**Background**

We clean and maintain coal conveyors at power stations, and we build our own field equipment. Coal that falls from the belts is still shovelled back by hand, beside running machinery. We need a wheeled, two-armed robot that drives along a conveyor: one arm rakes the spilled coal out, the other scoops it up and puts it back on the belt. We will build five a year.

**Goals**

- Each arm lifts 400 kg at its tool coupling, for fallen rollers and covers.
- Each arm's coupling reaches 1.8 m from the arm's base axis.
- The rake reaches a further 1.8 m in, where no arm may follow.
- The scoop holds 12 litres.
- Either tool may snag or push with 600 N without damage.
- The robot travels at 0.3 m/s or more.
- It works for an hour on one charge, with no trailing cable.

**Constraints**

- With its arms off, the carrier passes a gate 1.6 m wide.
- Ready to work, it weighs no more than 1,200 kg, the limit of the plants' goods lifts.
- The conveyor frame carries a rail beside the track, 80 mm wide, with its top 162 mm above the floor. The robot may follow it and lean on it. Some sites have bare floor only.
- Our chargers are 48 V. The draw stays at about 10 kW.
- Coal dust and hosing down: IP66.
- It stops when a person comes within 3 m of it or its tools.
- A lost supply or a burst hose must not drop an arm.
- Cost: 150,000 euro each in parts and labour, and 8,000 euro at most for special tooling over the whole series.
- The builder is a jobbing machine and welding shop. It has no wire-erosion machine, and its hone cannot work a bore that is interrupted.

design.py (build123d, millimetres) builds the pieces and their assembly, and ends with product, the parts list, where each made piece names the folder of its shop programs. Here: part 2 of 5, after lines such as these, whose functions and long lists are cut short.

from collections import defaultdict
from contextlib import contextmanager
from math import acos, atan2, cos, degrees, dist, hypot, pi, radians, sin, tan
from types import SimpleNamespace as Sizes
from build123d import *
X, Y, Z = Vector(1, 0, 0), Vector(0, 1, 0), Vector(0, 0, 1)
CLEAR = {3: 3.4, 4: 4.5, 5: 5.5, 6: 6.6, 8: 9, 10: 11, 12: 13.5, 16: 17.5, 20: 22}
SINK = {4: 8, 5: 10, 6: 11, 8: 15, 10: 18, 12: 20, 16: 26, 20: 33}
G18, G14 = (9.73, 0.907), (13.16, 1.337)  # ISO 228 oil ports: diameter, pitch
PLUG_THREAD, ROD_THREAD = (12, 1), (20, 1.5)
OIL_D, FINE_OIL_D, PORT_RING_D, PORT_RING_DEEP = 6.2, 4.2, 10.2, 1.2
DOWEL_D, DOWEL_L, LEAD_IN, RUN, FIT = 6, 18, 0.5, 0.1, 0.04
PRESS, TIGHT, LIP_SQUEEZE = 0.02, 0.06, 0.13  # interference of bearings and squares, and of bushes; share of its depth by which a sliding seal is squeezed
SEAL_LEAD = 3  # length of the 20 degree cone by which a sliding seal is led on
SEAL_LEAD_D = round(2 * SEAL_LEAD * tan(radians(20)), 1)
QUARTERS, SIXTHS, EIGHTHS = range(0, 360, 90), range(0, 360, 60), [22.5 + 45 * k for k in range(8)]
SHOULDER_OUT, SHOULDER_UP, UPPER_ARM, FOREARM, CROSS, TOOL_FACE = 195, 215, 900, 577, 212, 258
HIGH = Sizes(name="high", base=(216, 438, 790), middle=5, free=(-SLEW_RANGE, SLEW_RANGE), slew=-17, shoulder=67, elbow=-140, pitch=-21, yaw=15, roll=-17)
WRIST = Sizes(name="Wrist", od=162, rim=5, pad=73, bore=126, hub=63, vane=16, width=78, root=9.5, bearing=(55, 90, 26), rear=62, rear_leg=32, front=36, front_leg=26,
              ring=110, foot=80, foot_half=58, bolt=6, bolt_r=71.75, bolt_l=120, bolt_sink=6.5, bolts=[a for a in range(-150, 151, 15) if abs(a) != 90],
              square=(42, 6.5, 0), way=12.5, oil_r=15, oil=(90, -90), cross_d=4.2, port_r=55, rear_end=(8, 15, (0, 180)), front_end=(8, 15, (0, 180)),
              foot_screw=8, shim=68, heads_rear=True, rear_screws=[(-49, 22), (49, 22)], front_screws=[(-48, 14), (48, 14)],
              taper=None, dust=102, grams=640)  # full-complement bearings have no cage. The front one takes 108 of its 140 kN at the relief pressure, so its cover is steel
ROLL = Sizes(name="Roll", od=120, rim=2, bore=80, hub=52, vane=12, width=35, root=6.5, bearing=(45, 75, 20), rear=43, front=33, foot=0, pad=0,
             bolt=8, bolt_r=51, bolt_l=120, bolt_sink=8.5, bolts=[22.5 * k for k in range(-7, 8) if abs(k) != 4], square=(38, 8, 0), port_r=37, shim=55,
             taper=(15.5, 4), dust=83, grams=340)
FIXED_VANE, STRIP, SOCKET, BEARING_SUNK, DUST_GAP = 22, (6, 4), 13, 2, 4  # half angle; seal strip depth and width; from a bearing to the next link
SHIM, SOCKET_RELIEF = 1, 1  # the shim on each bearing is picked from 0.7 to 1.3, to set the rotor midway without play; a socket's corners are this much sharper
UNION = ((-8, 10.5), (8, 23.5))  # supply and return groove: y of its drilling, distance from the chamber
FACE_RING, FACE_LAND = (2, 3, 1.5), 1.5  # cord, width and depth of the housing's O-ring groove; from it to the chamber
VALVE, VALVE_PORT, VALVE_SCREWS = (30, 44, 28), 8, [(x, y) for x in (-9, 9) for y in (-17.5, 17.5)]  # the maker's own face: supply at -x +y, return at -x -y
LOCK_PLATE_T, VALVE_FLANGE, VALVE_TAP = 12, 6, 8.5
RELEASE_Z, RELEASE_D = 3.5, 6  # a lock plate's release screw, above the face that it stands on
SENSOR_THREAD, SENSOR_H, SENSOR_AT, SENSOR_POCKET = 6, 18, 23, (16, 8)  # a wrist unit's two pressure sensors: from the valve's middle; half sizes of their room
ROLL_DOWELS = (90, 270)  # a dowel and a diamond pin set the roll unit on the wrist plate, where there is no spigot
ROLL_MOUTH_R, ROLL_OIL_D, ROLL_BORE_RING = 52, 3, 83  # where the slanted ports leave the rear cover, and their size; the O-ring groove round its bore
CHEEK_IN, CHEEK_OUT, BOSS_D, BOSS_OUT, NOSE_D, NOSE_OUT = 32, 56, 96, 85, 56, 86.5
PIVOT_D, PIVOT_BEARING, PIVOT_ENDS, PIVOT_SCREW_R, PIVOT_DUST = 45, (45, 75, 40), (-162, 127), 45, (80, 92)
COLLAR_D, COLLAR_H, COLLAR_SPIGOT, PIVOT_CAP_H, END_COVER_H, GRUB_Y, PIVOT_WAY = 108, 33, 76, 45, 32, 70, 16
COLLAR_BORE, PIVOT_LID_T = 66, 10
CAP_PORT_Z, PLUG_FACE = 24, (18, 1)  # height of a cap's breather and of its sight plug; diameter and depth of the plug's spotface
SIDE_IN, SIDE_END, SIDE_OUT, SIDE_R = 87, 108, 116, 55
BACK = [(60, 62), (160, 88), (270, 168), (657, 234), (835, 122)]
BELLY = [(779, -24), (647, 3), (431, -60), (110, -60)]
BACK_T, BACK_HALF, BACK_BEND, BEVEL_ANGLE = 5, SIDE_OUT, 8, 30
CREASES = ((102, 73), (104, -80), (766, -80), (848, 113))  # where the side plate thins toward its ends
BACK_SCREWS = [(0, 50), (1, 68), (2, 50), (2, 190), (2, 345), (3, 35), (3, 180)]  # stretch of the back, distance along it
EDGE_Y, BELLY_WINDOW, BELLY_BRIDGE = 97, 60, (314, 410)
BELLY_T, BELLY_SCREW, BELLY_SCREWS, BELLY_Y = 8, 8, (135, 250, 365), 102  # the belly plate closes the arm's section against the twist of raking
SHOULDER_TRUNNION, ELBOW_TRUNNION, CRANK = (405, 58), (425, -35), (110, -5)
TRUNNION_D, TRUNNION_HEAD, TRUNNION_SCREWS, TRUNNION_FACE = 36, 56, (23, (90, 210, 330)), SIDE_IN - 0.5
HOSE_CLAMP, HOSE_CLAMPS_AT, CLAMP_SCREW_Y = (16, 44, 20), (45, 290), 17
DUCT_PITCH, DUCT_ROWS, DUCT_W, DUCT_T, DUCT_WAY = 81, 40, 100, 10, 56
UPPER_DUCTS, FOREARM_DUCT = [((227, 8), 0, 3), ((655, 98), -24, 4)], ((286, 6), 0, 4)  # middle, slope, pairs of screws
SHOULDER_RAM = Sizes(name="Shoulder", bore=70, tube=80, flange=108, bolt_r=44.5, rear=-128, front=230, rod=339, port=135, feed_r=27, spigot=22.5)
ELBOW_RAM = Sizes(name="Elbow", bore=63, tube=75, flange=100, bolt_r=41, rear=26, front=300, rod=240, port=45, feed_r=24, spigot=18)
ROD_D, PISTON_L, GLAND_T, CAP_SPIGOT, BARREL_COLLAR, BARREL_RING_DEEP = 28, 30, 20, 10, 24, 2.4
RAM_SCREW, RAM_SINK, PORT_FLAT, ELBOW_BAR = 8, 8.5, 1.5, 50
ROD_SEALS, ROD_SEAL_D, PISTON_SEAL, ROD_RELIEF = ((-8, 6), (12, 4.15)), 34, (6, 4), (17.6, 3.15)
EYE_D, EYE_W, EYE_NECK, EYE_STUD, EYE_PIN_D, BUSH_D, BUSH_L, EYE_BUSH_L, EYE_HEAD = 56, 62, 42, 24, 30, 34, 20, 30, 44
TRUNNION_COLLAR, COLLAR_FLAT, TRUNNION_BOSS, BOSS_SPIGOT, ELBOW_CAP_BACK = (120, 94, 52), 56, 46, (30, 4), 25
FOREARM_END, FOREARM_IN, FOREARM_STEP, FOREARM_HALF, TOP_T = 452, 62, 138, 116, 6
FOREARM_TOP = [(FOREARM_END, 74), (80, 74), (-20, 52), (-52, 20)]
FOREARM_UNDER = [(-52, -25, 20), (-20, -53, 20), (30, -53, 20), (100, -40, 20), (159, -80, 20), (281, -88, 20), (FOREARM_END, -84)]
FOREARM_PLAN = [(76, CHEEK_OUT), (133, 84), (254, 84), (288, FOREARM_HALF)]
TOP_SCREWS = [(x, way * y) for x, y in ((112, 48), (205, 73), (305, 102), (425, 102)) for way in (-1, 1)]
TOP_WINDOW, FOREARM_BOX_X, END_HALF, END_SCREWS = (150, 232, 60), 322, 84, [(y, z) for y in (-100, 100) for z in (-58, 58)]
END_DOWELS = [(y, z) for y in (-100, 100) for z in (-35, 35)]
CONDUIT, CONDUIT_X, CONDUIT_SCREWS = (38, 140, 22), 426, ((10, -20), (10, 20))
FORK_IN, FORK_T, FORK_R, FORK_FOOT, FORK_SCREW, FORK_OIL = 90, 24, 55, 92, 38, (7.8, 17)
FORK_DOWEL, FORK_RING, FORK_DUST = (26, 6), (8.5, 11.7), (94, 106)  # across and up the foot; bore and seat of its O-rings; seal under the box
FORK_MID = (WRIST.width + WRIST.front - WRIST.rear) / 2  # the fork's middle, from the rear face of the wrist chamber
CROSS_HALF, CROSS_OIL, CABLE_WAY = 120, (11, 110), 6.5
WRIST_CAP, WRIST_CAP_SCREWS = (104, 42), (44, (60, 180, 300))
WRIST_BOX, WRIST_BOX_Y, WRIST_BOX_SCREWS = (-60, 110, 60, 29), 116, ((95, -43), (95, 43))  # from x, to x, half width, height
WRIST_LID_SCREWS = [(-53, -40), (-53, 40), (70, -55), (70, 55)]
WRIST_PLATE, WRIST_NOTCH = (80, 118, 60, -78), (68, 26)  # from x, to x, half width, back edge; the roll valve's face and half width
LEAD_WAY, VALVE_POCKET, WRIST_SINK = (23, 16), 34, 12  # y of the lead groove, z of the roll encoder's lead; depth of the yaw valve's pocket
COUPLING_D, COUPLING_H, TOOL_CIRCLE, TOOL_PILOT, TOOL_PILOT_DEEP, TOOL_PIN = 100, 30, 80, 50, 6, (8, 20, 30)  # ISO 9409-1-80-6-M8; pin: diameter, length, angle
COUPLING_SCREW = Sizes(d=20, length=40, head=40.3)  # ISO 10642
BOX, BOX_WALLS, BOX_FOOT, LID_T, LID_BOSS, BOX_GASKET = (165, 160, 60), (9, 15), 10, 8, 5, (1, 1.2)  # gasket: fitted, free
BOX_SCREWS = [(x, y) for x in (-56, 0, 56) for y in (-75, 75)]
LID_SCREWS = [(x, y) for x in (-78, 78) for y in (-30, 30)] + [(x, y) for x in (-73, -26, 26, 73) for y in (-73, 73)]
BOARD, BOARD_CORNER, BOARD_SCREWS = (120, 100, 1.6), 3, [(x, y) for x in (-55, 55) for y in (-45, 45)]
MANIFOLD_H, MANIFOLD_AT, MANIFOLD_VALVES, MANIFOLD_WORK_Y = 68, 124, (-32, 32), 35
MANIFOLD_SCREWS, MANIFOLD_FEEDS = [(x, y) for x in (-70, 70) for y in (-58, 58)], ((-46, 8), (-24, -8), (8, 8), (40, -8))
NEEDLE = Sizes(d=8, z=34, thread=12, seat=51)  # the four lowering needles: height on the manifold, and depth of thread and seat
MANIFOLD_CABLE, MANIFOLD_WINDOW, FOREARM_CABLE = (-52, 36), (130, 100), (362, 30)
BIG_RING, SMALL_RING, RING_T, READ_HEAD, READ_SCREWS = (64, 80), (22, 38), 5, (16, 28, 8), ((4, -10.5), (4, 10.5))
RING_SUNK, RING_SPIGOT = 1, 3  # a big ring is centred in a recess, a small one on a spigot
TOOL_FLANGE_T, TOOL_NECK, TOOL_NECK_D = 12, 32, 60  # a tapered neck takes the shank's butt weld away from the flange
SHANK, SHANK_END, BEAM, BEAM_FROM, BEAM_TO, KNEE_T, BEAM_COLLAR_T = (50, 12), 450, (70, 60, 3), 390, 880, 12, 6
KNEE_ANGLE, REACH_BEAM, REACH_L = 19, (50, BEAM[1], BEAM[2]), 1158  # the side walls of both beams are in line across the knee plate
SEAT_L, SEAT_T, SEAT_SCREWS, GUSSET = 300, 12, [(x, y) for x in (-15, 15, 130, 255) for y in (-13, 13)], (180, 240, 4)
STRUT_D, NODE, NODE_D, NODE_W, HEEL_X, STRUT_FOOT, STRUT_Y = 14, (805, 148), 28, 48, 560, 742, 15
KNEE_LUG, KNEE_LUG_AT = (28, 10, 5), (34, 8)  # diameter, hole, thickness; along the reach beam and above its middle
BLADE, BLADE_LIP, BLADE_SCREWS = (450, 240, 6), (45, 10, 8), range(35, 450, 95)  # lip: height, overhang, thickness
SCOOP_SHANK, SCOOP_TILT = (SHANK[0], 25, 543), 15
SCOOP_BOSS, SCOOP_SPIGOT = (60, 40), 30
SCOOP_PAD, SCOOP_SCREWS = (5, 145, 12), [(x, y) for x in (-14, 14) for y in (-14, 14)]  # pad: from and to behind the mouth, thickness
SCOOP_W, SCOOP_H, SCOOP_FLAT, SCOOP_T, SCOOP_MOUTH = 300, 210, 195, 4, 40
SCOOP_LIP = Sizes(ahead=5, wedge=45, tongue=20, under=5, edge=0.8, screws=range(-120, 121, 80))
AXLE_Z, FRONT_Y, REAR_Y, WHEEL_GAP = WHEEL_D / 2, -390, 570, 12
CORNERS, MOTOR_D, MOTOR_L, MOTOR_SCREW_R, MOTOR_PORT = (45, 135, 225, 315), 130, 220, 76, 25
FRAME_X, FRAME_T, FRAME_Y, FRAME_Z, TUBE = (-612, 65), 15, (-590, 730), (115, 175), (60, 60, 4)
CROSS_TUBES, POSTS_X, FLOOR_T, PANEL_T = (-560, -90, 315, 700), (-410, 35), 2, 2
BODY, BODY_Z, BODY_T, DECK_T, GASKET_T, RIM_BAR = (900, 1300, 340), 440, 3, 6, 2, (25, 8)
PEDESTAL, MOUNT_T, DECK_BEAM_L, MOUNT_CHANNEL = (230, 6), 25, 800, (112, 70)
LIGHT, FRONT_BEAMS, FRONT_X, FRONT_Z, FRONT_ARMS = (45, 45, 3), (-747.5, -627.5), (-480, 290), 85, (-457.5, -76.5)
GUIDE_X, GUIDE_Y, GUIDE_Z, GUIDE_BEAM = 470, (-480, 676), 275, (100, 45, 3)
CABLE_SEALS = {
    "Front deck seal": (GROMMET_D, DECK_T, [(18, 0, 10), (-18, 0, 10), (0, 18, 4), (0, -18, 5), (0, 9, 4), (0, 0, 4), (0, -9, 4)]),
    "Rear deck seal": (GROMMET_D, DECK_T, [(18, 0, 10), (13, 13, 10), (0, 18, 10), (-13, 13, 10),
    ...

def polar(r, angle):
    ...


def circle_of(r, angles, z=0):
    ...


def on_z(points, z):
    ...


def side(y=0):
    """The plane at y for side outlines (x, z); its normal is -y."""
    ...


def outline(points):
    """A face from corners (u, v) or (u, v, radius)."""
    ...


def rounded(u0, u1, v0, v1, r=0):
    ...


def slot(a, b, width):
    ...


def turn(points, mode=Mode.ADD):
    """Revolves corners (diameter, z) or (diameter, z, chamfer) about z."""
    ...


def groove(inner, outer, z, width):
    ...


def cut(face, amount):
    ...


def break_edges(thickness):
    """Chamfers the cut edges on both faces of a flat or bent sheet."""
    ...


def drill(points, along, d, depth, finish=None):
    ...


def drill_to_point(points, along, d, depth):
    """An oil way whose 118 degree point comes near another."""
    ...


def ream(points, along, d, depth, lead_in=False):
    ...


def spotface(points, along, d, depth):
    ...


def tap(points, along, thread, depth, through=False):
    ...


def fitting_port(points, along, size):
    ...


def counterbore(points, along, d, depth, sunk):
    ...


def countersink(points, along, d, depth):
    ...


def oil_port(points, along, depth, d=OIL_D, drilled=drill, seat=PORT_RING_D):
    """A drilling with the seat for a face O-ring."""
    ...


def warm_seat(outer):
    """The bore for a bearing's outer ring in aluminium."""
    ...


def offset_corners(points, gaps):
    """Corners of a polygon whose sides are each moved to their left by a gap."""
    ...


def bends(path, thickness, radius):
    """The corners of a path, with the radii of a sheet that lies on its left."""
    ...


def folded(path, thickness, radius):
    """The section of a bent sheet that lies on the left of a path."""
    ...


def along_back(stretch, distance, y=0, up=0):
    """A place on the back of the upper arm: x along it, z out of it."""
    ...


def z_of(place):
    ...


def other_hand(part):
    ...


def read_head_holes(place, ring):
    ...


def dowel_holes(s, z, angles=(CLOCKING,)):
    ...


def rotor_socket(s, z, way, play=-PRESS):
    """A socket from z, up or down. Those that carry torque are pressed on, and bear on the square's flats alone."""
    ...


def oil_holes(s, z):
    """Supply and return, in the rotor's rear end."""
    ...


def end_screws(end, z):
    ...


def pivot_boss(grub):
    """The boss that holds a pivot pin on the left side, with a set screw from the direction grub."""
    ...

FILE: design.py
def make_pivot_lid():
    """Closes the end cover, and comes off to grease the bearing."""
    with BuildPart() as lid:
        turn([(0, -2), (COLLAR_BORE - RUN, -2, LEAD_IN), (COLLAR_BORE - RUN, 0), (COLLAR_D - 2, 0, LEAD_IN), (COLLAR_D - 2, PIVOT_LID_T, 1), (0, PIVOT_LID_T)])
        counterbore(circle_of(PIVOT_SCREW_R, SIXTHS, PIVOT_LID_T), -Z, 6, PIVOT_LID_T, 6.5)
    return lid.part


PIVOT_HEAD = Pos(Z=PIVOT_CAP_H - 10) * Rot(180, 0, 0)


def make_pivot_cap():
    with BuildPart() as cap:
        turn([(COLLAR_SPIGOT, 0, LEAD_IN), (COLLAR_D, 0, LEAD_IN), (COLLAR_D, PIVOT_CAP_H, 1.5), (0, PIVOT_CAP_H), (0, PIVOT_CAP_H - 10), (COLLAR_SPIGOT, PIVOT_CAP_H - 10)])
        tap(read_head_holes(PIVOT_HEAD, SMALL_RING), Z, 3, 5)
        for way in (Y, -Y):
            tap([way * COLLAR_D / 2 + Z * 6.5], -way, 6, (COLLAR_D - COLLAR_SPIGOT) / 2 + 0.5, through=True)
        tap([(COLLAR_D / 2, 0, CAP_PORT_Z)], -X, 8, (COLLAR_D - COLLAR_SPIGOT) / 2 + 0.5, through=True)
        spotface([(0, -COLLAR_D / 2, CAP_PORT_Z)], Y, *PLUG_FACE)
        tap([(0, -COLLAR_D / 2, CAP_PORT_Z)], Y, PLUG_THREAD, (COLLAR_D - COLLAR_SPIGOT) / 2 + 0.5, through=True)
    return cap.part


# ================================================================ upper arm: x from shoulder to elbow, y to the left, z toward its back
def duct_place(duct, y):
    return Pos(duct[0][0], y, duct[0][1]) * Rot(0, -duct[1], 0)


def duct_screws(pairs):
    return [((k - (pairs - 1) / 2) * DUCT_PITCH, row) for k in range(pairs) for row in (-DUCT_ROWS, DUCT_ROWS)]


def duct_face(pairs, width, play=0):
    half = (pairs - 1) * DUCT_PITCH / 2 + 23 - (DUCT_W - width) / 3 + play
    return rounded(-half, half, -width / 2 - play, width / 2 + play, 10)


def duct_points(duct, y):
    return [(duct_place(duct, y) * Pos(x, 0, z)).position for x, z in duct_screws(duct[2])]


def sink_duct(duct, y, deep):
    cut(duct_place(duct, y) * (side() * duct_face(duct[2], DUCT_W, 0.3)), -DUCT_T)
    cut(duct_place(duct, y) * (side() * duct_face(duct[2], DUCT_WAY)), -deep)


def duct_cover(pairs):
    """Closes a cable duct in a side plate"""
    with BuildPart() as cover:
        extrude(duct_face(pairs, DUCT_W), amount=DUCT_T)
        tap(on_z(duct_screws(pairs), DUCT_T), -Z, 5, DUCT_T, through=True)
        drill([(way * (pairs - 1) * DUCT_PITCH / 2, 0, DUCT_T) for way in (-1, 1)], -Z, 20, DUCT_T)
    return cover.part


def make_long_duct_cover():
    return duct_cover(4)


def make_short_duct_cover():
    return duct_cover(3)


def around(centre, y, r, angles):
    return [(centre[0] + u, y, centre[1] + v) for u, v, _ in circle_of(r, angles)]


def raised_panel(rise):
    """Corners of the side plate's full-thickness middle, at a height above its thinner ends."""
    corners = [*CREASES, *BACK[3:0:-1]]
    return offset_corners(corners, [rise / tan(radians(BEVEL_ANGLE)) - 1.5] * len(corners))


def make_side_plate_left():
    at_elbow = lambda angle: (UPPER_ARM + polar(SIDE_R, angle)[0], polar(SIDE_R, angle)[1])
    back = bends([*BACK, at_elbow(45)], BACK_T, BACK_BEND)
    with BuildPart() as plate:
        with BuildSketch(side(SIDE_OUT)):
            add(outline([polar(SIDE_R, 97), *back, at_elbow(255), *[(*p, 20) for p in BELLY[:2]], *BELLY[2:], polar(SIDE_R, 267)]))
            with Locations((0, 0), (UPPER_ARM, 0)):
                Circle(SIDE_R)
        extrude(amount=SIDE_OUT - SIDE_IN)
        with BuildPart(mode=Mode.SUBTRACT):  # bevels along the back, and the thinner ends
            extrude(side(SIDE_OUT) * rounded(-100, 1000, -120, 300), amount=SIDE_OUT - SIDE_END)
            loft([side(y) * outline(raised_panel(y - SIDE_END)) for y in (SIDE_END, SIDE_OUT)], ruled=True, mode=Mode.SUBTRACT)
        for duct in UPPER_DUCTS:
            sink_duct(duct, SIDE_IN, 21)
            countersink(duct_points(duct, SIDE_OUT), -Y, 5, SIDE_OUT - SIDE_IN - DUCT_T)
        for x in (0, UPPER_ARM):
            ream([(x, SIDE_END, 0)], -Y, warm_seat(PIVOT_BEARING[1]), SIDE_END - SIDE_IN, lead_in=True)
            tap(around((x, 0), SIDE_END, PIVOT_SCREW_R, SIXTHS), -Y, 6, 13)  # blind, since the dust seal wipes the other face
        for centre in (SHOULDER_TRUNNION, ELBOW_TRUNNION):
            ream([(centre[0], SIDE_OUT, centre[1])], -Y, TRUNNION_D, SIDE_OUT - SIDE_IN, lead_in=True)
            tap(around(centre, SIDE_OUT, *TRUNNION_SCREWS), -Y, 4, 9)
        for screw in BACK_SCREWS:
            tap([along_back(*screw, EDGE_Y).position], -z_of(along_back(*screw)), 5, 12)
        tap([(x, BELLY_Y, BELLY[2][1]) for x in BELLY_SCREWS], Z, BELLY_SCREW, 14)
    return plate.part


def make_side_plate_right():
    return other_hand(make_side_plate_left())


MANIFOLD_PLACE = along_back(3, MANIFOLD_AT, 0, BACK_T)


def make_back_cover():
    with BuildPart() as cover:
        extrude(side(BACK_HALF) * folded(BACK, BACK_T, BACK_BEND), amount=2 * BACK_HALF)
        cut(MANIFOLD_PLACE * rounded(-MANIFOLD_WINDOW[0] / 2, MANIFOLD_WINDOW[0] / 2, -MANIFOLD_WINDOW[1] / 2, MANIFOLD_WINDOW[1] / 2, 10), -BACK_T)
        break_edges(BACK_T)
        drill([(MANIFOLD_PLACE * Pos(p)).position for p in MANIFOLD_SCREWS], -z_of(MANIFOLD_PLACE), CLEAR[6], BACK_T)
        tap([along_back(2, at, y, BACK_T).position for at in HOSE_CLAMPS_AT for y in (-CLAMP_SCREW_Y, CLAMP_SCREW_Y)], -z_of(along_back(2, 0)), 4, BACK_T, through=True)
        for screw in BACK_SCREWS:
            countersink([along_back(*screw, y, BACK_T).position for y in (-EDGE_Y, EDGE_Y)], -z_of(along_back(*screw)), 5, BACK_T)
    return cover.part


def make_belly_plate():
    start, end = BELLY[3][0], BELLY[2][0]
    with BuildPart() as plate:
        with BuildSketch():
            add(rounded(start, end, -SIDE_OUT, SIDE_OUT, 2))
            add(rounded(0, BELLY_BRIDGE[0], -BELLY_WINDOW, BELLY_WINDOW, 14), mode=Mode.SUBTRACT)
            add(rounded(BELLY_BRIDGE[1], UPPER_ARM, -SIDE_IN - 1, SIDE_IN + 1, 6), mode=Mode.SUBTRACT)  # clears the elbow cylinder's cap
        extrude(amount=BELLY_T)
        break_edges(BELLY_T)
        countersink([(x, y, 0) for x in BELLY_SCREWS for y in (-BELLY_Y, BELLY_Y)], Z, BELLY_SCREW, BELLY_T)
    return plate.part


def make_trunnion_pin():
    shoulder = TRUNNION_FACE + 0.2 - SIDE_OUT
    with BuildPart() as pin:
        turn([(0, shoulder - BUSH_L + 1), (EYE_PIN_D - FIT, shoulder - BUSH_L + 1, 1), (EYE_PIN_D - FIT, shoulder), (TRUNNION_D - 0.02, shoulder, LEAD_IN),
              (TRUNNION_D - 0.02, 0), (TRUNNION_HEAD, 0), (TRUNNION_HEAD, 5, LEAD_IN), (28, 5), (28, 9, 1), (0, 9)])
        countersink(circle_of(*TRUNNION_SCREWS, 5), -Z, 4, 5)
    return pin.part


# ================================================================ cylinders: z from the trunnion toward the rod eye
def make_trunnion_boss():
    """Carries the shoulder cylinder's bush out to the side plate."""
    (spigot, deep), length = BOSS_SPIGOT, TRUNNION_FACE - COLLAR_FLAT
    with BuildPart() as boss:
        turn([(0, 0.5 - deep), (spigot - RUN, 0.5 - deep, LEAD_IN), (spigot - RUN, 0), (TRUNNION_BOSS, 0), (TRUNNION_BOSS, length, LEAD_IN),
              (BUSH_D, length, LEAD_IN), (BUSH_D, length - BUSH_L), (0, length - BUSH_L)])
    return boss.part


def barrel(c):
    """A honed barrel with a collar and an O-ring recess at each end. The piston goes in at the front."""
    (d, across, length), recess, deep = TRUNNION_COLLAR, c.bore + 7.1, BARREL_RING_DEEP
    collar = [(c.tube, -length / 2), (d, -length / 2), (d, length / 2), (c.tube, length / 2)] if c.rear < 0 else []
    with BuildPart() as tube:
        turn([(recess, c.rear), (c.flange, c.rear, LEAD_IN), (c.flange, c.rear + BARREL_COLLAR), (c.tube, c.rear + BARREL_COLLAR), *collar,
              (c.tube, c.front - BARREL_COLLAR), (c.flange, c.front - BARREL_COLLAR), (c.flange, c.front, LEAD_IN), (recess, c.front),
              (recess, c.front - deep), (c.bore + SEAL_LEAD_D, c.front - deep), (c.bore, c.front - deep - SEAL_LEAD), (c.bore, c.rear + deep, LEAD_IN), (recess, c.rear + deep)])
        if collar:
            with BuildSketch(Plane.XY.offset(-length / 2)):
                Circle(d)
                Rectangle(across, 2 * COLLAR_FLAT, mode=Mode.SUBTRACT)
            extrude(amount=length, mode=Mode.SUBTRACT)
            with Locations(side(COLLAR_FLAT), side(-COLLAR_FLAT)):
                Cylinder(BOSS_SPIGOT[0] / 2, 2 * BOSS_SPIGOT[1], mode=Mode.SUBTRACT)
        tap(circle_of(c.bolt_r, EIGHTHS, c.rear), Z, RAM_SCREW, 17)
        tap(circle_of(c.bolt_r, EIGHTHS, c.front), -Z, RAM_SCREW, 17)
    return tube.part


def gland_port(c):
    return Vector(*polar(c.flange / 2 - PORT_FLAT, c.port), 8)


def gland(c):
    mouth, flat = Vector(polar(1, c.port)), c.flange / 2 - PORT_FLAT
    with BuildPart() as head:
        turn([(ROD_D, -c.spigot, LEAD_IN), (c.bore - FIT, -c.spigot, 1), (c.bore - FIT, 0), (c.flange, 0, LEAD_IN), (c.flange, GLAND_T, 1), (ROD_D, GLAND_T, LEAD_IN)])
        for z, width in ROD_SEALS:
            groove(ROD_D - 1, ROD_SEAL_D, z, width)
        counterbore(circle_of(c.bolt_r, EIGHTHS, GLAND_T), -Z, RAM_SCREW, GLAND_T, RAM_SINK)
        cut(Rot(0, 0, c.port) * rounded(flat, c.flange, -c.flange, c.flange), GLAND_T)  # for the port's seal
        fitting_port([gland_port(c)], -mouth, G18)
        drill_to_point([gland_port(c)], -mouth, OIL_D, flat - c.feed_r + 2.2)
        drill([mouth * c.feed_r - Z * c.spigot], Z, FINE_OIL_D, c.spigot + 9)
    return head.part


def piston(c):
    recess, deep = ROD_THREAD[0] + 0.1, ROD_RELIEF[1]  # for the O-ring that seals the rod's thread
    with BuildPart() as disc:
        turn([(0, -PISTON_L), (c.bore - RUN, -PISTON_L, 1), (c.bore - RUN, 0, 1), (recess, 0, 0.3), (recess, -deep), (0, -deep)])
        groove(c.bore - 2 * PISTON_SEAL[1], c.bore, -(PISTON_L + PISTON_SEAL[0]) / 2, PISTON_SEAL[0])
        tap([(0, 0, -deep)], -Z, ROD_THREAD, PISTON_L - deep, through=True)
        drill(circle_of(c.bore / 2 - 8.5, (0, 180), -PISTON_L), Z, 5, 6)  # for the pin spanner
    return disc.part


def piston_rod(c):
    d, (neck, relief), shaft = ROD_THREAD[0], ROD_RELIEF, ROD_D - RUN
    with BuildPart() as rod:
        turn([(0, 2 - PISTON_L), (d, 2 - PISTON_L, 1.2), (d, -relief), (neck, -relief), (neck, 0), (shaft - SEAL_LEAD_D, 0), (shaft, SEAL_LEAD), (shaft, c.rod, 1),
              (neck, c.rod), (neck, c.rod + relief), (d, c.rod + relief), (d, c.rod + EYE_STUD, 1.2), (0, c.rod + EYE_STUD)])
    return rod.part


def make_shoulder_barrel():
    return barrel(SHOULDER_RAM)


def make_elbow_barrel():
    return barrel(ELBOW_RAM)


def make_shoulder_gland():
    return gland(SHOULDER_RAM)


def make_elbow_gland():
    return gland(ELBOW_RAM)


def make_shoulder_piston():
    return piston(SHOULDER_RAM)


def make_elbow_piston():
    return piston(ELBOW_RAM)


def make_shoulder_rod():
    return piston_rod(SHOULDER_RAM)


def make_elbow_rod():
    return piston_rod(ELBOW_RAM)


def make_shoulder_cap():
    c = SHOULDER_RAM
    with BuildPart() as cap:
        turn([(0, -GLAND_T), (c.flange, -GLAND_T, 1), (c.flange, 0, LEAD_IN), (c.bore - FIT, 0), (c.bore - FIT, CAP_SPIGOT, 1), (0, CAP_SPIGOT)])
        counterbore(circle_of(c.bolt_r, EIGHTHS, -GLAND_T), Z, RAM_SCREW, GLAND_T, RAM_SINK)
        fitting_port([(0, 0, -GLAND_T)], Z, G18)
        drill([(0, 0, -GLAND_T)], Z, OIL_D, GLAND_T + CAP_SPIGOT)
    return cap.part


def make_elbow_cap():
    """The elbow cylinder's cap, which is also its trunnion bar."""
    c, bar = ELBOW_RAM, rounded(-ELBOW_BAR / 2, ELBOW_BAR / 2, -TRUNNION_FACE, TRUNNION_FACE)
    seat = c.rear - GLAND_T
    with BuildPart() as cap:
        with BuildSketch(Plane.XY.offset(seat)):
            Circle(c.flange / 2)
            add(bar)
            fillet(vertices().filter_by(lambda v: 1 < abs(v.Y) < c.flange / 2), 9.5)
        extrude(amount=GLAND_T)
        extrude(Pos(Z=seat) * bar, amount=-seat - ELBOW_CAP_BACK)
        turn([(0, c.rear), (c.bore - FIT, c.rear), (c.bore - FIT, c.rear + CAP_SPIGOT), (0, c.rear + CAP_SPIGOT)])
        for way in (Y, -Y):
            ream([way * TRUNNION_FACE], -way, BUSH_D, BUSH_L, lead_in=True)
        spotface([p for p in circle_of(c.bolt_r, EIGHTHS, -ELBOW_CAP_BACK) if abs(p[0]) < ELBOW_BAR / 2], Z, SINK[RAM_SCREW], ELBOW_CAP_BACK + seat)
        drill(circle_of(c.bolt_r, EIGHTHS, c.rear), -Z, CLEAR[RAM_SCREW], GLAND_T)
        fitting_port([(0, 0, -ELBOW_CAP_BACK)], Z, G18)
        drill([(0, 0, -ELBOW_CAP_BACK)], Z, OIL_D, ELBOW_CAP_BACK + c.rear + CAP_SPIGOT)
    return cap.part


def make_rod_eye():
    with BuildPart() as eye:
        with BuildSketch(side(EYE_W / 2)):
            Circle(EYE_D / 2)
            add(outline([polar(EYE_D / 2, -20), polar(EYE_D / 2, 200), (-16, -EYE_NECK), (16, -EYE_NECK)]))
        extrude(amount=EYE_W)
        ream([(0, EYE_W / 2, 0)], -Y, BUSH_D, EYE_W, lead_in=True)
        tap([(0, 0, -EYE_NECK)], Z, ROD_THREAD, EYE_NECK - BUSH_D / 2 + 4, through=True)
    return eye.part


def make_eye_pin():
    with BuildPart() as pin:
        turn([(0, 0.3 - CHEEK_OUT), (EYE_PIN_D - FIT, 0.3 - CHEEK_OUT, 1), (EYE_PIN_D - FIT, CHEEK_OUT), (EYE_HEAD, CHEEK_OUT), (EYE_HEAD, CHEEK_OUT + 5, LEAD_IN),
              (24, CHEEK_OUT + 5), (24, CHEEK_OUT + 8, 1), (0, CHEEK_OUT + 8)])
        tap([(0, 0, 0.3 - CHEEK_OUT)], Z, 10, 20)
    return pin.part


def make_end_washer():
    with BuildPart() as washer:
        turn([(0, 0), (EYE_HEAD + 2, 0, LEAD_IN), (EYE_HEAD + 2, 8, 1), (0, 8)])
        countersink([(0, 0, 8)], -Z, 10, 8)
    return washer.part


# ================================================================ forearm: x from elbow to wrist, y to the left, z toward its top
TOP_Z = FOREARM_TOP[0][1] + TOP_T
PITCH_UNIT = Location(Plane((FOREARM, -FORK_MID, 0), x_dir=X, z_dir=Y))
END_FACE = FOREARM - WRIST.foot


def wrist_foot(unit):
    """Where a wrist actuator's foot screws, oil ports and valve meet the plate under it."""
    at = lambda y, z: (unit * Pos(-WRIST.foot, y, z)).position
    return [at(y, -z) for y, z in WRIST.rear_screws] + [at(y, WRIST.width + z) for y, z in WRIST.front_screws], [at(-y, -z) for y, z in UNION], at(0, WRIST.width / 2)


def valve_room(unit):
    """Room for a wrist actuator's valve and pressure sensors, on the plane of its foot and facing away from it."""
    half, end = SENSOR_POCKET[0], SENSOR_AT + SENSOR_POCKET[1]
    corners = [(-20, 27, 7), (20, 27, 7), (end, half, 7)]
    return unit * facing((-WRIST.foot, 0, WRIST.width / 2), -X, Z) * outline(corners + [(x, -y, r) for x, y, r in corners[::-1]])


def forearm_side(x):
    return FOREARM_HALF if x > FOREARM_PLAN[-1][0] else FOREARM_PLAN[1][1]


def make_forearm_cheek_left():
    top = bends(FOREARM_TOP[::-1], TOP_T, BACK_BEND)[::-1]
    plan = [(-60, CHEEK_IN), (FOREARM_STEP, CHEEK_IN), (FOREARM_STEP, FOREARM_IN), (FOREARM_END + 1, FOREARM_IN), (FOREARM_END + 1, FOREARM_HALF),
            *[(*p, 8) for p in FOREARM_PLAN[::-1]], (-60, CHEEK_OUT)]
    with BuildPart() as cheek:
        extrude(side(FOREARM_HALF + 1) * outline(top + FOREARM_UNDER), amount=FOREARM_HALF)
        extrude(outline(plan), amount=100, both=True, mode=Mode.INTERSECT)
        pivot_boss(Z)
        with Locations(side(CHEEK_OUT) * Pos(CRANK)):
            Cylinder(EYE_HEAD / 2 + 3, 40, align=(Align.CENTER, Align.CENTER, Align.MAX), mode=Mode.SUBTRACT)
        ream([(CRANK[0], CHEEK_OUT, CRANK[1])], -Y, EYE_PIN_D, CHEEK_OUT - CHEEK_IN, lead_in=True)
        sink_duct(FOREARM_DUCT, FOREARM_IN, 16)
        cut(side(FOREARM_IN) * rounded(302, 415, FOREARM_DUCT[0][1] - DUCT_WAY / 2, FOREARM_DUCT[0][1] + DUCT_WAY / 2, 10), -44)
        for p in duct_points(FOREARM_DUCT, 0):
            countersink([p + Y * forearm_side(p.X)], -Y, 5, forearm_side(p.X) - FOREARM_IN - DUCT_T)
        tap([(x, y, TOP_Z - TOP_T) for x, y in TOP_SCREWS if y > 0], -Z, 5, 11)
        tap([(FOREARM_END, y, z) for y, z in END_SCREWS if y > 0], -X, 10, 18)
        ream([(FOREARM_END, y, z) for y, z in END_DOWELS if y > 0], -X, DOWEL_D, DOWEL_L / 2 + 0.5)
    return cheek.part


def make_forearm_cheek_right():
    return other_hand(make_forearm_cheek_left())


def make_forearm_top():
    plan = [(-70, CHEEK_OUT), (92, CHEEK_OUT), *FOREARM_PLAN[1:], (FOREARM_END + 1, FOREARM_HALF)]
    with BuildPart() as top:
        extrude(side(FOREARM_HALF + 1) * folded(FOREARM_TOP[::-1], TOP_T, BACK_BEND), amount=2 * FOREARM_HALF + 2)
        extrude(outline(plan + [(x, -y) for x, y in plan[::-1]]), amount=100, mode=Mode.INTERSECT)
        cut(Pos(Z=TOP_Z) * rounded(*TOP_WINDOW[:2], -TOP_WINDOW[2], TOP_WINDOW[2], 10), -TOP_T)
        break_edges(TOP_T)
        drill([(*FOREARM_CABLE, TOP_Z)], -Z, CABLE_SEALS["Forearm seal"][0], TOP_T)
        countersink(on_z(TOP_SCREWS, TOP_Z), -Z, 5, TOP_T)
        tap([(FOREARM_BOX_X + x, y, TOP_Z) for x, y in BOX_SCREWS] + [(CONDUIT_X + x, y, TOP_Z) for x, y in CONDUIT_SCREWS], -Z, 5, TOP_T, through=True)
    return top.part


def make_conduit_cover():
    """The ribbed block between the forearm's box and its end plate."""
    length, width, height = CONDUIT
    with BuildPart() as cover:
        extrude(rounded(-length / 2, length / 2, -width / 2, width / 2, 4), amount=height)
        for y in range(-48, 49, 16):
            cut(Pos(Z=height - 2) * rounded(-length, -2, y - 3.5, y + 3.5, 3.4), 2)
        counterbore(on_z(CONDUIT_SCREWS, height), -Z, 5, height, 6)
    return cover.part

def make_forearm_end():
    screws, ports, valve = wrist_foot(PITCH_UNIT)
    deep = END_FACE - FOREARM_END
    behind = lambda points: [p - X * deep for p in points]
    with BuildPart() as plate:
        extrude(Plane.YZ.offset(FOREARM_END) * rounded(-FOREARM_HALF, FOREARM_HALF, -END_HALF, END_HALF, 4), amount=deep - 14)
        extrude(Plane.YZ.offset(END_FACE) * rounded(-FOREARM_HALF, FOREARM_HALF, 8 - END_HALF, END_HALF - 8, 4), amount=-14)
        cut(valve_room(PITCH_UNIT), deep)
        counterbore(behind(screws), X, 8, deep, 20)
        counterbore([(END_FACE, y, z) for y, z in END_SCREWS], -X, 10, deep, 11)
        ream([(FOREARM_END, y, z) for y, z in END_DOWELS], X, DOWEL_D, DOWEL_L / 2)
        fitting_port(behind(ports), X, G18)
        drill(behind(ports), X, OIL_D, deep)
        tap([(FOREARM - x, FOREARM_HALF, z) for x, z in WRIST_BOX_SCREWS], -Y, 6, 12)
        drill([(FOREARM - WRIST_BOX_SCREWS[0][0], FOREARM_HALF, 0)], -Y, 12, FOREARM_HALF - valve.Y - SENSOR_AT - SENSOR_POCKET[1] + 1)
    return plate.part


# ================================================================ wrist
YAW_UNIT = Location(Plane((0, 0, FORK_MID), x_dir=-X, z_dir=-Z))
ROLL_UNIT = Location(Plane((WRIST_PLATE[1] + ROLL.rear, 0, 0), x_dir=-Z, z_dir=X))
ROLL_VALVE = Pos(sum(WRIST_PLATE[:2]) / 2, 0, WRIST_NOTCH[0])
ROLL_HEAD = Location(Plane((WRIST_PLATE[1] - READ_HEAD[2], 0, 0), x_dir=Z, z_dir=X))
BOX_HEAD = Pos(Z=4)
FORK_OIL_AT = FORK_IN + FORK_OIL[1]


def make_fork_cheek():
    """One of the four cheeks of the double fork: x toward its foot, z outward from its inner face."""
    boss = DUST_GAP - SHIM
    with BuildPart() as cheek:
        with BuildSketch():
            Circle(FORK_R)
            add(rounded(0, FORK_FOOT, -FORK_R, FORK_R))
        extrude(amount=FORK_T)
        turn([(0, -boss), (66, -boss), (66, 0), (0, 0)])
        rotor_socket(WRIST, -boss, 1)
        groove(BIG_RING[0] - 2, BIG_RING[1] + FIT, FORK_T - RING_SUNK, RING_SUNK)
        cut(Pos(Z=FORK_T) * slot((28, 0), (36, 0), CABLE_WAY + 0.5), -11)
        drill([(0, 0, FORK_T)], -Z, WRIST.way, FORK_T + boss - SOCKET)
        counterbore(end_screws(WRIST.rear_end, FORK_T), -Z, WRIST.rear_end[0], FORK_T + boss - SOCKET, 8.5)
        tap(circle_of(*WRIST_CAP_SCREWS, FORK_T), -Z, 4, 8)
        oil_port(oil_holes(WRIST, SOCKET - boss), Z, 7)
        drill([(FORK_FOOT, y, FORK_OIL[1]) for y in (-WRIST.oil_r, WRIST.oil_r)], -X, FORK_OIL[0], FORK_FOOT + 1)
        drill([(FORK_FOOT, 0, FORK_OIL[1])], -X, CABLE_WAY, FORK_FOOT - 34)
        tap([(FORK_FOOT, y, FORK_T / 2) for y in (-FORK_SCREW, FORK_SCREW)], -X, 10, 20)
        ream([(FORK_FOOT, way * FORK_DOWEL[0], FORK_DOWEL[1]) for way in (-1, 1)], -X, DOWEL_D, DOWEL_L / 2)
    return cheek.part


CROSS_FACES = FORK_FOOT, CROSS - FORK_FOOT
PITCH_FORK_SCREWS = [(CROSS_FACES[1], y * (FORK_IN + FORK_T / 2), z * FORK_SCREW) for y in (-1, 1) for z in (-1, 1)]
YAW_FORK_SCREWS = [(CROSS_FACES[0], z, y) for _, y, z in PITCH_FORK_SCREWS]
CROSS_PORTS = [(CROSS_FACES[0], -FORK_OIL_AT, z) for z in (-WRIST.oil_r, WRIST.oil_r)], [(CROSS_FACES[1], y, FORK_OIL_AT) for y in (-WRIST.oil_r, WRIST.oil_r)]
CROSS_DOWELS = ([(CROSS_FACES[0], -FORK_IN - FORK_DOWEL[1], way * FORK_DOWEL[0]) for way in (-1, 1)],
                [(CROSS_FACES[1], way * FORK_DOWEL[0], FORK_IN + FORK_DOWEL[1]) for way in (-1, 1)])  # in the two cheeks that carry oil
CROSS_PLUGS = [(CROSS_OIL[1], -CROSS_HALF, z) for z in (-WRIST.oil_r, WRIST.oil_r)], [(CROSS_OIL[1], y, CROSS_HALF) for y in (-WRIST.oil_r, WRIST.oil_r)]


def make_cross_plate():
    """Joins the pitch fork to the yaw fork, and turns supply and return through a right angle."""
    near, far = CROSS_FACES
    corners = [(a * u, b * v) for a, b in ((1, 1), (-1, 1), (-1, -1), (1, -1)) for u, v in ((CROSS_HALF, FORK_R), (FORK_R, CROSS_HALF))[::a * b]]
    way = [(-FORK_OIL_AT, 0), (-80, 0), (0, -80), (0, -FORK_OIL_AT)]
    with BuildPart() as plate:
        extrude(Plane.YZ.offset(near) * outline(corners), amount=far - near)
        for a, b, deep in zip(way, way[1:], (far - near, 10, far - near)):
            cut(Plane.YZ.offset(near) * slot(a, b, CABLE_WAY + 0.5), deep)
        counterbore(PITCH_FORK_SCREWS, -X, 10, far - near, 10.5)
        counterbore(YAW_FORK_SCREWS, X, 10, far - near, 10.5)
        for ports, dowels, along, depth in zip(CROSS_PORTS, CROSS_DOWELS, (X, -X), (CROSS_OIL[1] - near, far - CROSS_OIL[1])):
            oil_port(ports, along, depth, seat=FORK_RING[1])
            ream(dowels, along, DOWEL_D, DOWEL_L / 2 + 0.5)
        for mouths, along, depths in zip(CROSS_PLUGS, (Y, -Z), ((1, -1), (-1, 1))):
            for mouth, longer in zip(mouths, depths):
                drill_to_point([mouth], along, CROSS_OIL[0], CROSS_HALF + longer * WRIST.oil_r - 3)
            tap(mouths, along, PLUG_THREAD, 9)
    return plate.part


def on_roll_face(points):
    return [(ROLL_UNIT * Pos(*p[:2], -ROLL.rear)).position for p in points]


def make_wrist_plate():
    """Carries the yaw housing, closes the roll unit's rear, and is the manifold of the roll valve. Four screws beside the roll unit take both off as one."""
    near, far, half, back = WRIST_PLATE
    face, notch = WRIST_NOTCH
    screws, ports, valve = wrist_foot(YAW_UNIT)
    with BuildPart() as plate:
        extrude(Plane.YZ.offset(near) * rounded(-half, half, back, WRIST_BOX_Y, 4), amount=far - near)
        cut(valve_room(YAW_UNIT), VALVE_POCKET)
        cut(ROLL_HEAD * Pos(X=SMALL_RING[1] / 2) * rounded(-9, 9, -LEAD_WAY[0] - 4, READ_HEAD[1] / 2 + 1, 3.5), READ_HEAD[2])
        drill([(ROLL_VALVE.position.X, -half, face + RELEASE_Z)], Y, RELEASE_D, half - notch + 3)  # for the key of the roll valve's release screw
        cut(Plane.YZ.offset(near) * rounded(-notch - 2, notch + 2, face, 2 * WRIST_BOX_Y, 5.5), far - near)
        with BuildSketch(Plane.YZ.offset(far)):
            Circle(ROLL_BORE_RING / 2)
            Circle(ROLL_BORE_RING / 2 - FACE_RING[1], mode=Mode.SUBTRACT)
        extrude(amount=-FACE_RING[2], mode=Mode.SUBTRACT)
        counterbore([p + X * (far - near) for p in screws], -X, 8, far - near, WRIST_SINK)
        tap(on_roll_face(circle_of(ROLL.bolt_r, ROLL.bolts)), -X, ROLL.bolt, 23)
        ream(on_roll_face(dowel_holes(ROLL, 0, ROLL_DOWELS)), -X, DOWEL_D, DOWEL_L / 2)
        tap(read_head_holes(ROLL_HEAD, SMALL_RING), -X, 3, 6)
        tap([(ROLL_VALVE * Pos(p)).position for p in VALVE_SCREWS], -Z, 4, VALVE_TAP)
        tap([(x, y, WRIST_BOX_Y) for x, y in WRIST_BOX_SCREWS], -Z, 6, 12)
        supply, work = ROLL_VALVE.position.X - VALVE_PORT, ROLL_VALVE.position.X + VALVE_PORT
        for p in ports:
            drill([p], X, OIL_D, supply - near + 3)
            drill([(supply, p.Y, face)], -Z, FINE_OIL_D, face - p.Z + 1)
            drill([(work, p.Y, face)], -Z, FINE_OIL_D, face - ROLL_MOUTH_R + 3)
            oil_port([(far, p.Y, ROLL_MOUTH_R)], -X, far - work + 1, FINE_OIL_D)
        cut(Plane.YZ.offset(near) * slot((LEAD_WAY[0], valve.Z), (LEAD_WAY[0], face + 4), CABLE_WAY), 8)  # for the leads of the yaw valve, its sensors and the roll encoder
        drill([(far - READ_HEAD[2], *LEAD_WAY)], -X, CABLE_SEALS["Roll lead seal"][0], far - READ_HEAD[2] - near - 5)
    return plate.part


def make_wrist_cap():
    d, h = WRIST_CAP
    with BuildPart() as cap:
        turn([(76, 0, LEAD_IN), (d, 0, LEAD_IN), (d, h, 1.5), (0, h), (0, h - 4), (76, h - 4)])
        counterbore(circle_of(*WRIST_CAP_SCREWS, h), -Z, 4, h, 8)
    return cap.part


def wrist_box_room():
    start, end, half, _ = WRIST_BOX
    return rounded(start + 13, end - 5, 10 - half, half - 10, 7)


def make_wrist_box():
    """Holds a wrist encoder's read head and the cable's slack; x toward the plate that carries it."""
    start, end, half, height = WRIST_BOX
    with BuildPart() as box:
        extrude(rounded(start, end, -half, half, 8), amount=height)
        cut(Pos(Z=4) * wrist_box_room(), height)
        groove(0, BIG_RING[1] + 4, 0, 4)
        drill([(WRIST_BOX_SCREWS[0][0], 0, 4)], -Z, CABLE_SEALS["Yaw box seal"][0], 4)
        drill(on_z(WRIST_BOX_SCREWS, 4), -Z, CLEAR[6], 4)
        tap(read_head_holes(BOX_HEAD, BIG_RING), -Z, 3, 4, through=True)
        tap(on_z(WRIST_LID_SCREWS, height), -Z, 4, 9)
    return box.part


def make_wrist_gasket():
    start, end, half, _ = WRIST_BOX
    with BuildPart() as gasket:
        extrude(rounded(start, end, -half, half, 8), amount=BOX_GASKET[1])
        cut(wrist_box_room(), BOX_GASKET[1])
        drill(on_z(WRIST_LID_SCREWS, 0), Z, CLEAR[4], BOX_GASKET[1])
    return gasket.part


def make_wrist_lid():
    start, end, half, _ = WRIST_BOX
    with BuildPart() as lid:
        extrude(rounded(start, end, -half, half, 8), amount=4)
        with BuildSketch(Plane.XY.offset(4)):
            Circle(24)
            add(rounded(0, end - 6, -11, 11, 4))
            fillet(vertices().filter_by(lambda v: 10 < v.X < 23), 7)
        extrude(amount=6)
        turn([(0, 10), (28, 10), (28, 16), (0, 16)])
        countersink(on_z(WRIST_LID_SCREWS, 4), -Z, 4, 4)
    return lid.part


COUPLING_FLOOR, TOOL_PIN_AT = COUPLING_H - TOOL_PILOT_DEEP, polar(TOOL_CIRCLE / 2, TOOL_PIN[2])


def make_tool_coupling():
    """z = 0 on the roll bearing's shim; its face is ISO 9409-1-80-6-M8, and the screw that holds it lies flush in the pilot's floor."""
    boss, hole, head = DUST_GAP - SHIM, CLEAR[COUPLING_SCREW.d], COUPLING_SCREW.head + 0.1
    with BuildPart() as coupling:
        turn([(hole, 0), (ROLL.shim + 3, 0, LEAD_IN), (ROLL.shim + 3, boss), (COUPLING_D, boss, 1), (COUPLING_D, COUPLING_H, 1), (TOOL_PILOT, COUPLING_H, LEAD_IN),
              (TOOL_PILOT, COUPLING_FLOOR), (head, COUPLING_FLOOR), (hole, COUPLING_FLOOR - (head - hole) / 2)])
        rotor_socket(ROLL, 0, 1)
        with BuildSketch(Plane.XY.offset(10)):
            with PolarLocations(COUPLING_D / 2 + 4, 12, 15):
                Circle(6.5)
        extrude(amount=COUPLING_H, mode=Mode.SUBTRACT)
        tap(circle_of(TOOL_CIRCLE / 2, SIXTHS, COUPLING_H), -Z, 8, 15)
        ream([(*TOOL_PIN_AT, COUPLING_H)], -Z, TOOL_PIN[0], 10)
    return coupling.part


# ================================================================ manifold, boxes, board
def box_face(inset=(0, 0), r=8):
    return rounded(inset[0] - BOX[0] / 2, BOX[0] / 2 - inset[0], inset[1] - BOX[1] / 2, BOX[1] / 2 - inset[1], r)


MANIFOLD_WORK = [(x + VALVE_PORT, way * MANIFOLD_WORK_Y) for x in MANIFOLD_VALVES for way in (-1, 1)]
GALLERY_Z, WORK_Z = 22, MANIFOLD_H - 20
GALLERIES = [(Vector(way * BOX[0] / 2, -way * VALVE_PORT, GALLERY_Z), X * way) for way in (-1, 1)]  # mouths of supply and return


def make_manifold():
    """Carries the valves of both cylinders. A needle lets each work port down to the return, with no power. Its drillings are"""
    with BuildPart() as block:
        extrude(box_face(), amount=MANIFOLD_H)
        for mouth, out in GALLERIES:
            drill([mouth], -out, CROSS_OIL[0], BOX[0] / 2 + MANIFOLD_VALVES[1] + out.X * VALVE_PORT + 3)
            tap([mouth], -out, PLUG_THREAD, 9)
        for x in MANIFOLD_VALVES:
            drill([(x - VALVE_PORT, y, MANIFOLD_H) for y in (-VALVE_PORT, VALVE_PORT)], -Z, FINE_OIL_D, MANIFOLD_H - GALLERY_Z)
            drill([(x + VALVE_PORT, y, MANIFOLD_H) for y in (-VALVE_PORT, VALVE_PORT)], -Z, FINE_OIL_D, MANIFOLD_H - WORK_Z + 1)
            tap([(x + u, v, MANIFOLD_H) for u, v in VALVE_SCREWS], -Z, 4, VALVE_TAP)
        for x, y in MANIFOLD_WORK:
            way = Y * (y / abs(y))
            drill([way * BOX[1] / 2 + Vector(x, 0, WORK_Z)], -way, OIL_D, BOX[1] / 2 - VALVE_PORT + 2.2)
            tap([way * BOX[1] / 2 + Vector(x, 0, WORK_Z)], -way, PLUG_THREAD, 9)
            needle = way * BOX[1] / 2 + Vector(x, 0, NEEDLE.z)
            tap([needle], -way, NEEDLE.d, NEEDLE.thread + 4)
            drill_to_point([needle], -way, OIL_D, NEEDLE.seat)
            drill([needle - way * NEEDLE.seat], -way, FINE_OIL_D, BOX[1] / 2 - NEEDLE.seat + way.Y * VALVE_PORT)
        drill(on_z(MANIFOLD_WORK, 0), Z, OIL_D, WORK_Z)
        drill(on_z(MANIFOLD_FEEDS[::2], 0), Z, OIL_D, GALLERY_Z)
        drill_to_point(on_z(MANIFOLD_FEEDS[1::2], 0), Z, OIL_D, NEEDLE.z + 2.5)
        drill(on_z(MANIFOLD_WORK, MANIFOLD_H), -Z, 5, MANIFOLD_H - WORK_Z)
        tap(on_z(MANIFOLD_WORK, MANIFOLD_H), -Z, SENSOR_THREAD, 7)
        fitting_port(on_z([*MANIFOLD_WORK, *MANIFOLD_FEEDS[2:]], 0), Z, G18)
        fitting_port(on_z(MANIFOLD_FEEDS[:2], 0), Z, G14)
        tap(on_z(MANIFOLD_SCREWS, 0), Z, 6, 13)
        tap(on_z(BOX_SCREWS, MANIFOLD_H), -Z, 5, 8)
        drill([(*MANIFOLD_CABLE, 0)], Z, CABLE_SEALS["Manifold seal"][0], MANIFOLD_H)
    return block.part


def make_valve_box():
    with BuildPart() as box:
        extrude(box_face(), amount=BOX[2])
        cut(box_face(BOX_WALLS, 10), BOX[2])
        for x, y in BOX_SCREWS:
            cut(Pos(Z=BOX_FOOT) * slot((x, y), (x, 1.2 * y), 12.5), BOX[2])
        drill(on_z(BOX_SCREWS, BOX_FOOT), -Z, CLEAR[5], BOX_FOOT)
        tap(on_z(LID_SCREWS, BOX[2]), -Z, 4, 10)
    return box.part


def make_box_gasket():
    """Lies under a valve box, and under its lid."""
    with BuildPart() as gasket:
        extrude(box_face(), amount=BOX_GASKET[1])
        cut(box_face(BOX_WALLS, 10), BOX_GASKET[1])
        drill(on_z(BOX_SCREWS, 0), Z, CLEAR[5], BOX_GASKET[1])
        drill(on_z(LID_SCREWS, 0), Z, CLEAR[4], BOX_GASKET[1])
    return gasket.part


def make_box_lid():
    with BuildPart() as lid:
        extrude(box_face(), amount=LID_T)
        with BuildSketch():
            with Locations(*BOARD_SCREWS):
                Circle(3.5)
        extrude(amount=-LID_BOSS)
        counterbore(on_z(LID_SCREWS, LID_T), -Z, 4, LID_T, 4)
        tap(on_z(BOARD_SCREWS, -LID_BOSS), Z, 3, 7.5)
    return lid.part


def make_valve_board():
    """Three-axis valve controller"""
    with BuildPart() as board:
        extrude(rounded(-BOARD[0] / 2, BOARD[0] / 2, -BOARD[1] / 2, BOARD[1] / 2, BOARD_CORNER), amount=BOARD[2])
        drill(on_z(BOARD_SCREWS, 0), Z, 3.2, BOARD[2])
    return board.part


# ================================================================ lengths of stock: along z from 0
def mitre_end(z, angle, keep):
    split(bisect_by=Plane((0, 0, z), z_dir=(-sin(radians(angle)), 0, cos(radians(angle)))), keep=keep)


def box_tube(size, length, mitre=0):
    w, h, wall = size
    with BuildPart() as tube:
        with BuildSketch(Plane.XY.offset(-w if mitre else 0)):
            RectangleRounded(w, h, 1.5 * wall)
            RectangleRounded(w - 2 * wall, h - 2 * wall, 0.5 * wall, mode=Mode.SUBTRACT)
        extrude(amount=length + (w if mitre else 0))
        if mitre:
            mitre_end(0, mitre, Keep.TOP)
    return tube.part


def round_bar(d, length, wall=0, mitre=0):
    with BuildPart() as bar:
        with BuildSketch():
            Circle(d / 2)
            if wall:
                Circle(d / 2 - wall, mode=Mode.SUBTRACT)
        extrude(amount=length + (d if mitre else 0))
        if mitre:
            mitre_end(length, mitre, Keep.BOTTOM)
    return bar.part


def plate(face, thickness, holes=(), d=0, broken=False):
    with BuildPart() as flat:
        extrude(face, amount=thickness)
        if broken:
            break_edges(thickness)
        if holes:
            drill(on_z(holes, thickness), -Z, d, thickness)
    return flat.part


# ================================================================ scraper and scoop
def make_tool_flange():
    """A weld-neck flange. The shank is butt-welded to it right through, and the weld ground flush; the bevels that it fills are left out"""
    bore = SHANK[0] - 2 * SHANK[1]
    with BuildPart() as flange:
        turn([(bore, -5), (TOOL_PILOT - FIT, -5, LEAD_IN), (TOOL_PILOT - FIT, 0), (COUPLING_D, 0, LEAD_IN), (COUPLING_D, TOOL_FLANGE_T, 1),
              (TOOL_NECK_D, TOOL_FLANGE_T, 2), (SHANK[0], TOOL_NECK - 4), (SHANK[0], TOOL_NECK), (bore, TOOL_NECK)])
        drill(circle_of(TOOL_CIRCLE / 2, SIXTHS, TOOL_FLANGE_T), -Z, CLEAR[8], TOOL_FLANGE_T)
        ream([(*TOOL_PIN_AT, TOOL_FLANGE_T)], -Z, TOOL_PIN[0], TOOL_FLANGE_T)
    return flange.part


def make_scraper_shank():
    return round_bar(SHANK[0], SHANK_END - TOOL_NECK, SHANK[1])


def make_scraper_beam():
    return box_tube(BEAM, BEAM_TO - BEAM_FROM)


def make_beam_collar():
    """Holds the round shank in the beam"""
    u, v = [size / 2 - BEAM[2] - RUN for size in BEAM[:2]]
    return plate(rounded(-u, u, -v, v, 2), BEAM_COLLAR_T, [(0, 0)], SHANK[0] + 0.4)


def make_knee_plate():
    """Both beams are welded to it through their whole walls."""
    return plate(rounded(-BEAM[0] / 2, BEAM[0] / 2, -BEAM[1] / 2, BEAM[1] / 2, 6), KNEE_T, [(0, 0)], 10)


def make_knee_lug():
    """Doubles the reach beam's wall where the front strut lands."""
    d, hole, thickness = KNEE_LUG
    return ring(hole, d, thickness)


def make_reach_beam():
    return box_tube(REACH_BEAM, REACH_L, KNEE_ANGLE)


def strut_sizes(k):
    """Length, mitre and lean of a strut from the truss node: 0 down to the beam, 1 over the knee to the reach beam."""
    on_reach = Vector(BEAM_TO + KNEE_T, 0) + Vector(KNEE_LUG_AT[0], REACH_BEAM[0] / 2).rotate(Axis.Z, KNEE_ANGLE)
    run, rise, _ = (on_reach if k else Vector(STRUT_FOOT, BEAM[0] / 2)) - Vector(NODE)
    lean = degrees(atan2(run, -rise))
    return hypot(run, rise) - NODE_D / 2, lean - k * KNEE_ANGLE, lean


HEEL = HEEL_X, (BEAM[0] + NODE_D) / 2


def strut(k):
    length, mitre, _ = strut_sizes(k)
    return round_bar(STRUT_D, length, mitre=mitre)


def make_long_strut():
    return round_bar(STRUT_D, dist(NODE, HEEL) - NODE_D)


def make_middle_strut():
    return strut(0)


def make_front_strut():
    return strut(1)


def make_truss_node():
    return round_bar(NODE_D, NODE_W)


LIP_SCREWS = [(x, 18 - BLADE[1]) for x in BLADE_SCREWS]
SEAT_PLACE = Pos(REACH_BEAM[1] / 2, -REACH_BEAM[0] / 2)  # on the blade


def make_blade_seat():
    """Closes the reach beam, and backs the blade's top edge"""
    with BuildPart() as seat:
        extrude(rounded(-REACH_BEAM[1] / 2, SEAT_L - REACH_BEAM[1] / 2, -REACH_BEAM[0] / 2, REACH_BEAM[0] / 2, 3), amount=SEAT_T)
        tap(on_z(SEAT_SCREWS, SEAT_T), -Z, 6, SEAT_T, through=True)
    return seat.part


def make_blade_gusset():
    """Braces the seat to the reach beam"""
    along, across, thickness = GUSSET
    return plate(outline([(0, 0), (0, across), (-10, across), (-along, 10), (-along, 0)]), thickness)


def make_blade():
    with BuildPart() as blade:
        extrude(rounded(0, BLADE[0], -BLADE[1], 0, 2), amount=BLADE[2])
        break_edges(BLADE[2])
        tap(on_z(LIP_SCREWS, BLADE[2]), -Z, 6, BLADE[2], through=True)
        countersink([(SEAT_PLACE * Pos(x, y, BLADE[2])).position for x, y in SEAT_SCREWS], -Z, 6, BLADE[2])
    return blade.part


def make_blade_lip():
    height, overhang, thickness = BLADE_LIP
    return plate(rounded(0, BLADE[0], -BLADE[1] - overhang, height - BLADE[1] - overhang), thickness, LIP_SCREWS, 8)


def make_lip_strip():
    return plate(rounded(5, BLADE[0] - 5, 3 - BLADE[1], 33 - BLADE[1], 2), BLADE[2], LIP_SCREWS, CLEAR[6])


def make_scoop_shank():
    root, tip, length = SCOOP_SHANK[0], SCOOP_SHANK[1] + PRESS, SCOOP_SHANK[2]
    with BuildPart() as shank:
        turn([(0, 0), (root, 0), (root, 12), (tip, length - 10), (tip, length + SCOOP_SPIGOT, 1), (0, length + SCOOP_SPIGOT)])
    return shank.part


def make_scoop_boss():
    """Shrunk on the shank's tip, and welded to it at the far end, where nothing bends it"""
    face = Pos(Z=SCOOP_BOSS[1]) * Rot(0, -SCOOP_TILT, 0)
    with BuildPart() as boss:
        add(round_bar(*SCOOP_BOSS, mitre=SCOOP_TILT))
        tap([(face * Pos(p)).position for p in SCOOP_SCREWS], -z_of(face), 8, 16)
        ream([(0, 0, 0)], Z, SCOOP_SHANK[1], SCOOP_BOSS[1] + 4)
    return boss.part


def make_scoop_pad():
    """Doubles the shell's top from side to side, and is welded to all three: it carries the shank's moment out to the sides"""
    start, end, thickness = SCOOP_PAD
    with BuildPart() as pad:
        extrude(rounded(start, end, SCOOP_T - SCOOP_W / 2, SCOOP_W / 2 - SCOOP_T, 3), amount=thickness)
        countersink([(SCOOP_MOUTH + x, y, 0) for x, y in SCOOP_SCREWS], Z, 8, thickness)
    return pad.part


def scoop_side(inset=0):
    """x from the mouth to the round back, y down from the top."""
    with BuildSketch(mode=Mode.PRIVATE) as sketch:
        add(rounded(0, SCOOP_FLAT, inset - SCOOP_H, -inset))
        with Locations((SCOOP_FLAT, -SCOOP_H / 2)):
            Circle(SCOOP_H / 2 - inset)
    return sketch.sketch.face()


LIP_HEEL = SCOOP_LIP.wedge - SCOOP_LIP.ahead
SCOOP_LIP_SCREWS = [(LIP_HEEL + SCOOP_LIP.tongue / 2, y) for y in SCOOP_LIP.screws]


def make_scoop_shell():
    with BuildPart() as shell:
        extrude(side() * scoop_side(), amount=SCOOP_W / 2 - SCOOP_T, both=True)
        extrude(side() * scoop_side(SCOOP_T), amount=SCOOP_W, both=True, mode=Mode.SUBTRACT)
        drill([(SCOOP_MOUTH + x, y, 0) for x, y in SCOOP_SCREWS], -Z, CLEAR[8], SCOOP_T)
        cut(Pos(Z=-SCOOP_H) * rounded(0, LIP_HEEL, -SCOOP_W, SCOOP_W), SCOOP_T)
        countersink(on_z(SCOOP_LIP_SCREWS, SCOOP_T - SCOOP_H), -Z, 5, SCOOP_T)
    return shell.part


def make_scoop_side():
    return plate(scoop_side(), SCOOP_T)


def make_scoop_lip():
    """A wedge of 10 degrees that leads the coal up to the shell's floor; z = 0 on its underside."""
    s, end = SCOOP_LIP, LIP_HEEL + SCOOP_LIP.tongue
    section = outline([(-s.ahead, 0), (end, 0), (end, s.under), (LIP_HEEL, s.under), (LIP_HEEL, s.under + SCOOP_T), (-s.ahead, s.edge)])
    with BuildPart() as lip:
        extrude(side() * section, amount=SCOOP_W / 2 - SCOOP_T - 0.3, both=True)
        tap(on_z(SCOOP_LIP_SCREWS, s.under), -Z, 5, s.under, through=True)
    return lip.part


# ================================================================ chassis; plates are drawn where they lie in plan
POST_H = BODY_Z - FRAME_Z[1]
PAD_Z, GUIDE_ARM_Z = HIGH.base[2] - MOUNT_T, GUIDE_Z + GUIDE_BEAM[1] + LIGHT[1] / 2
FRAME_FRONT, MOTOR_BOSS_R = CROSS_TUBES[0] - TUBE[0] / 2, MOTOR_SCREW_R + 20
WHEELS_X = FRAME_X[1] + FRAME_T + WHEEL_GAP, FRAME_X[0] - FRAME_T - WHEEL_GAP  # inner faces of the right and the left wheels
MOTOR_ENDS = WHEELS_X[0] - MOTOR_L, WHEELS_X[1] + MOTOR_L
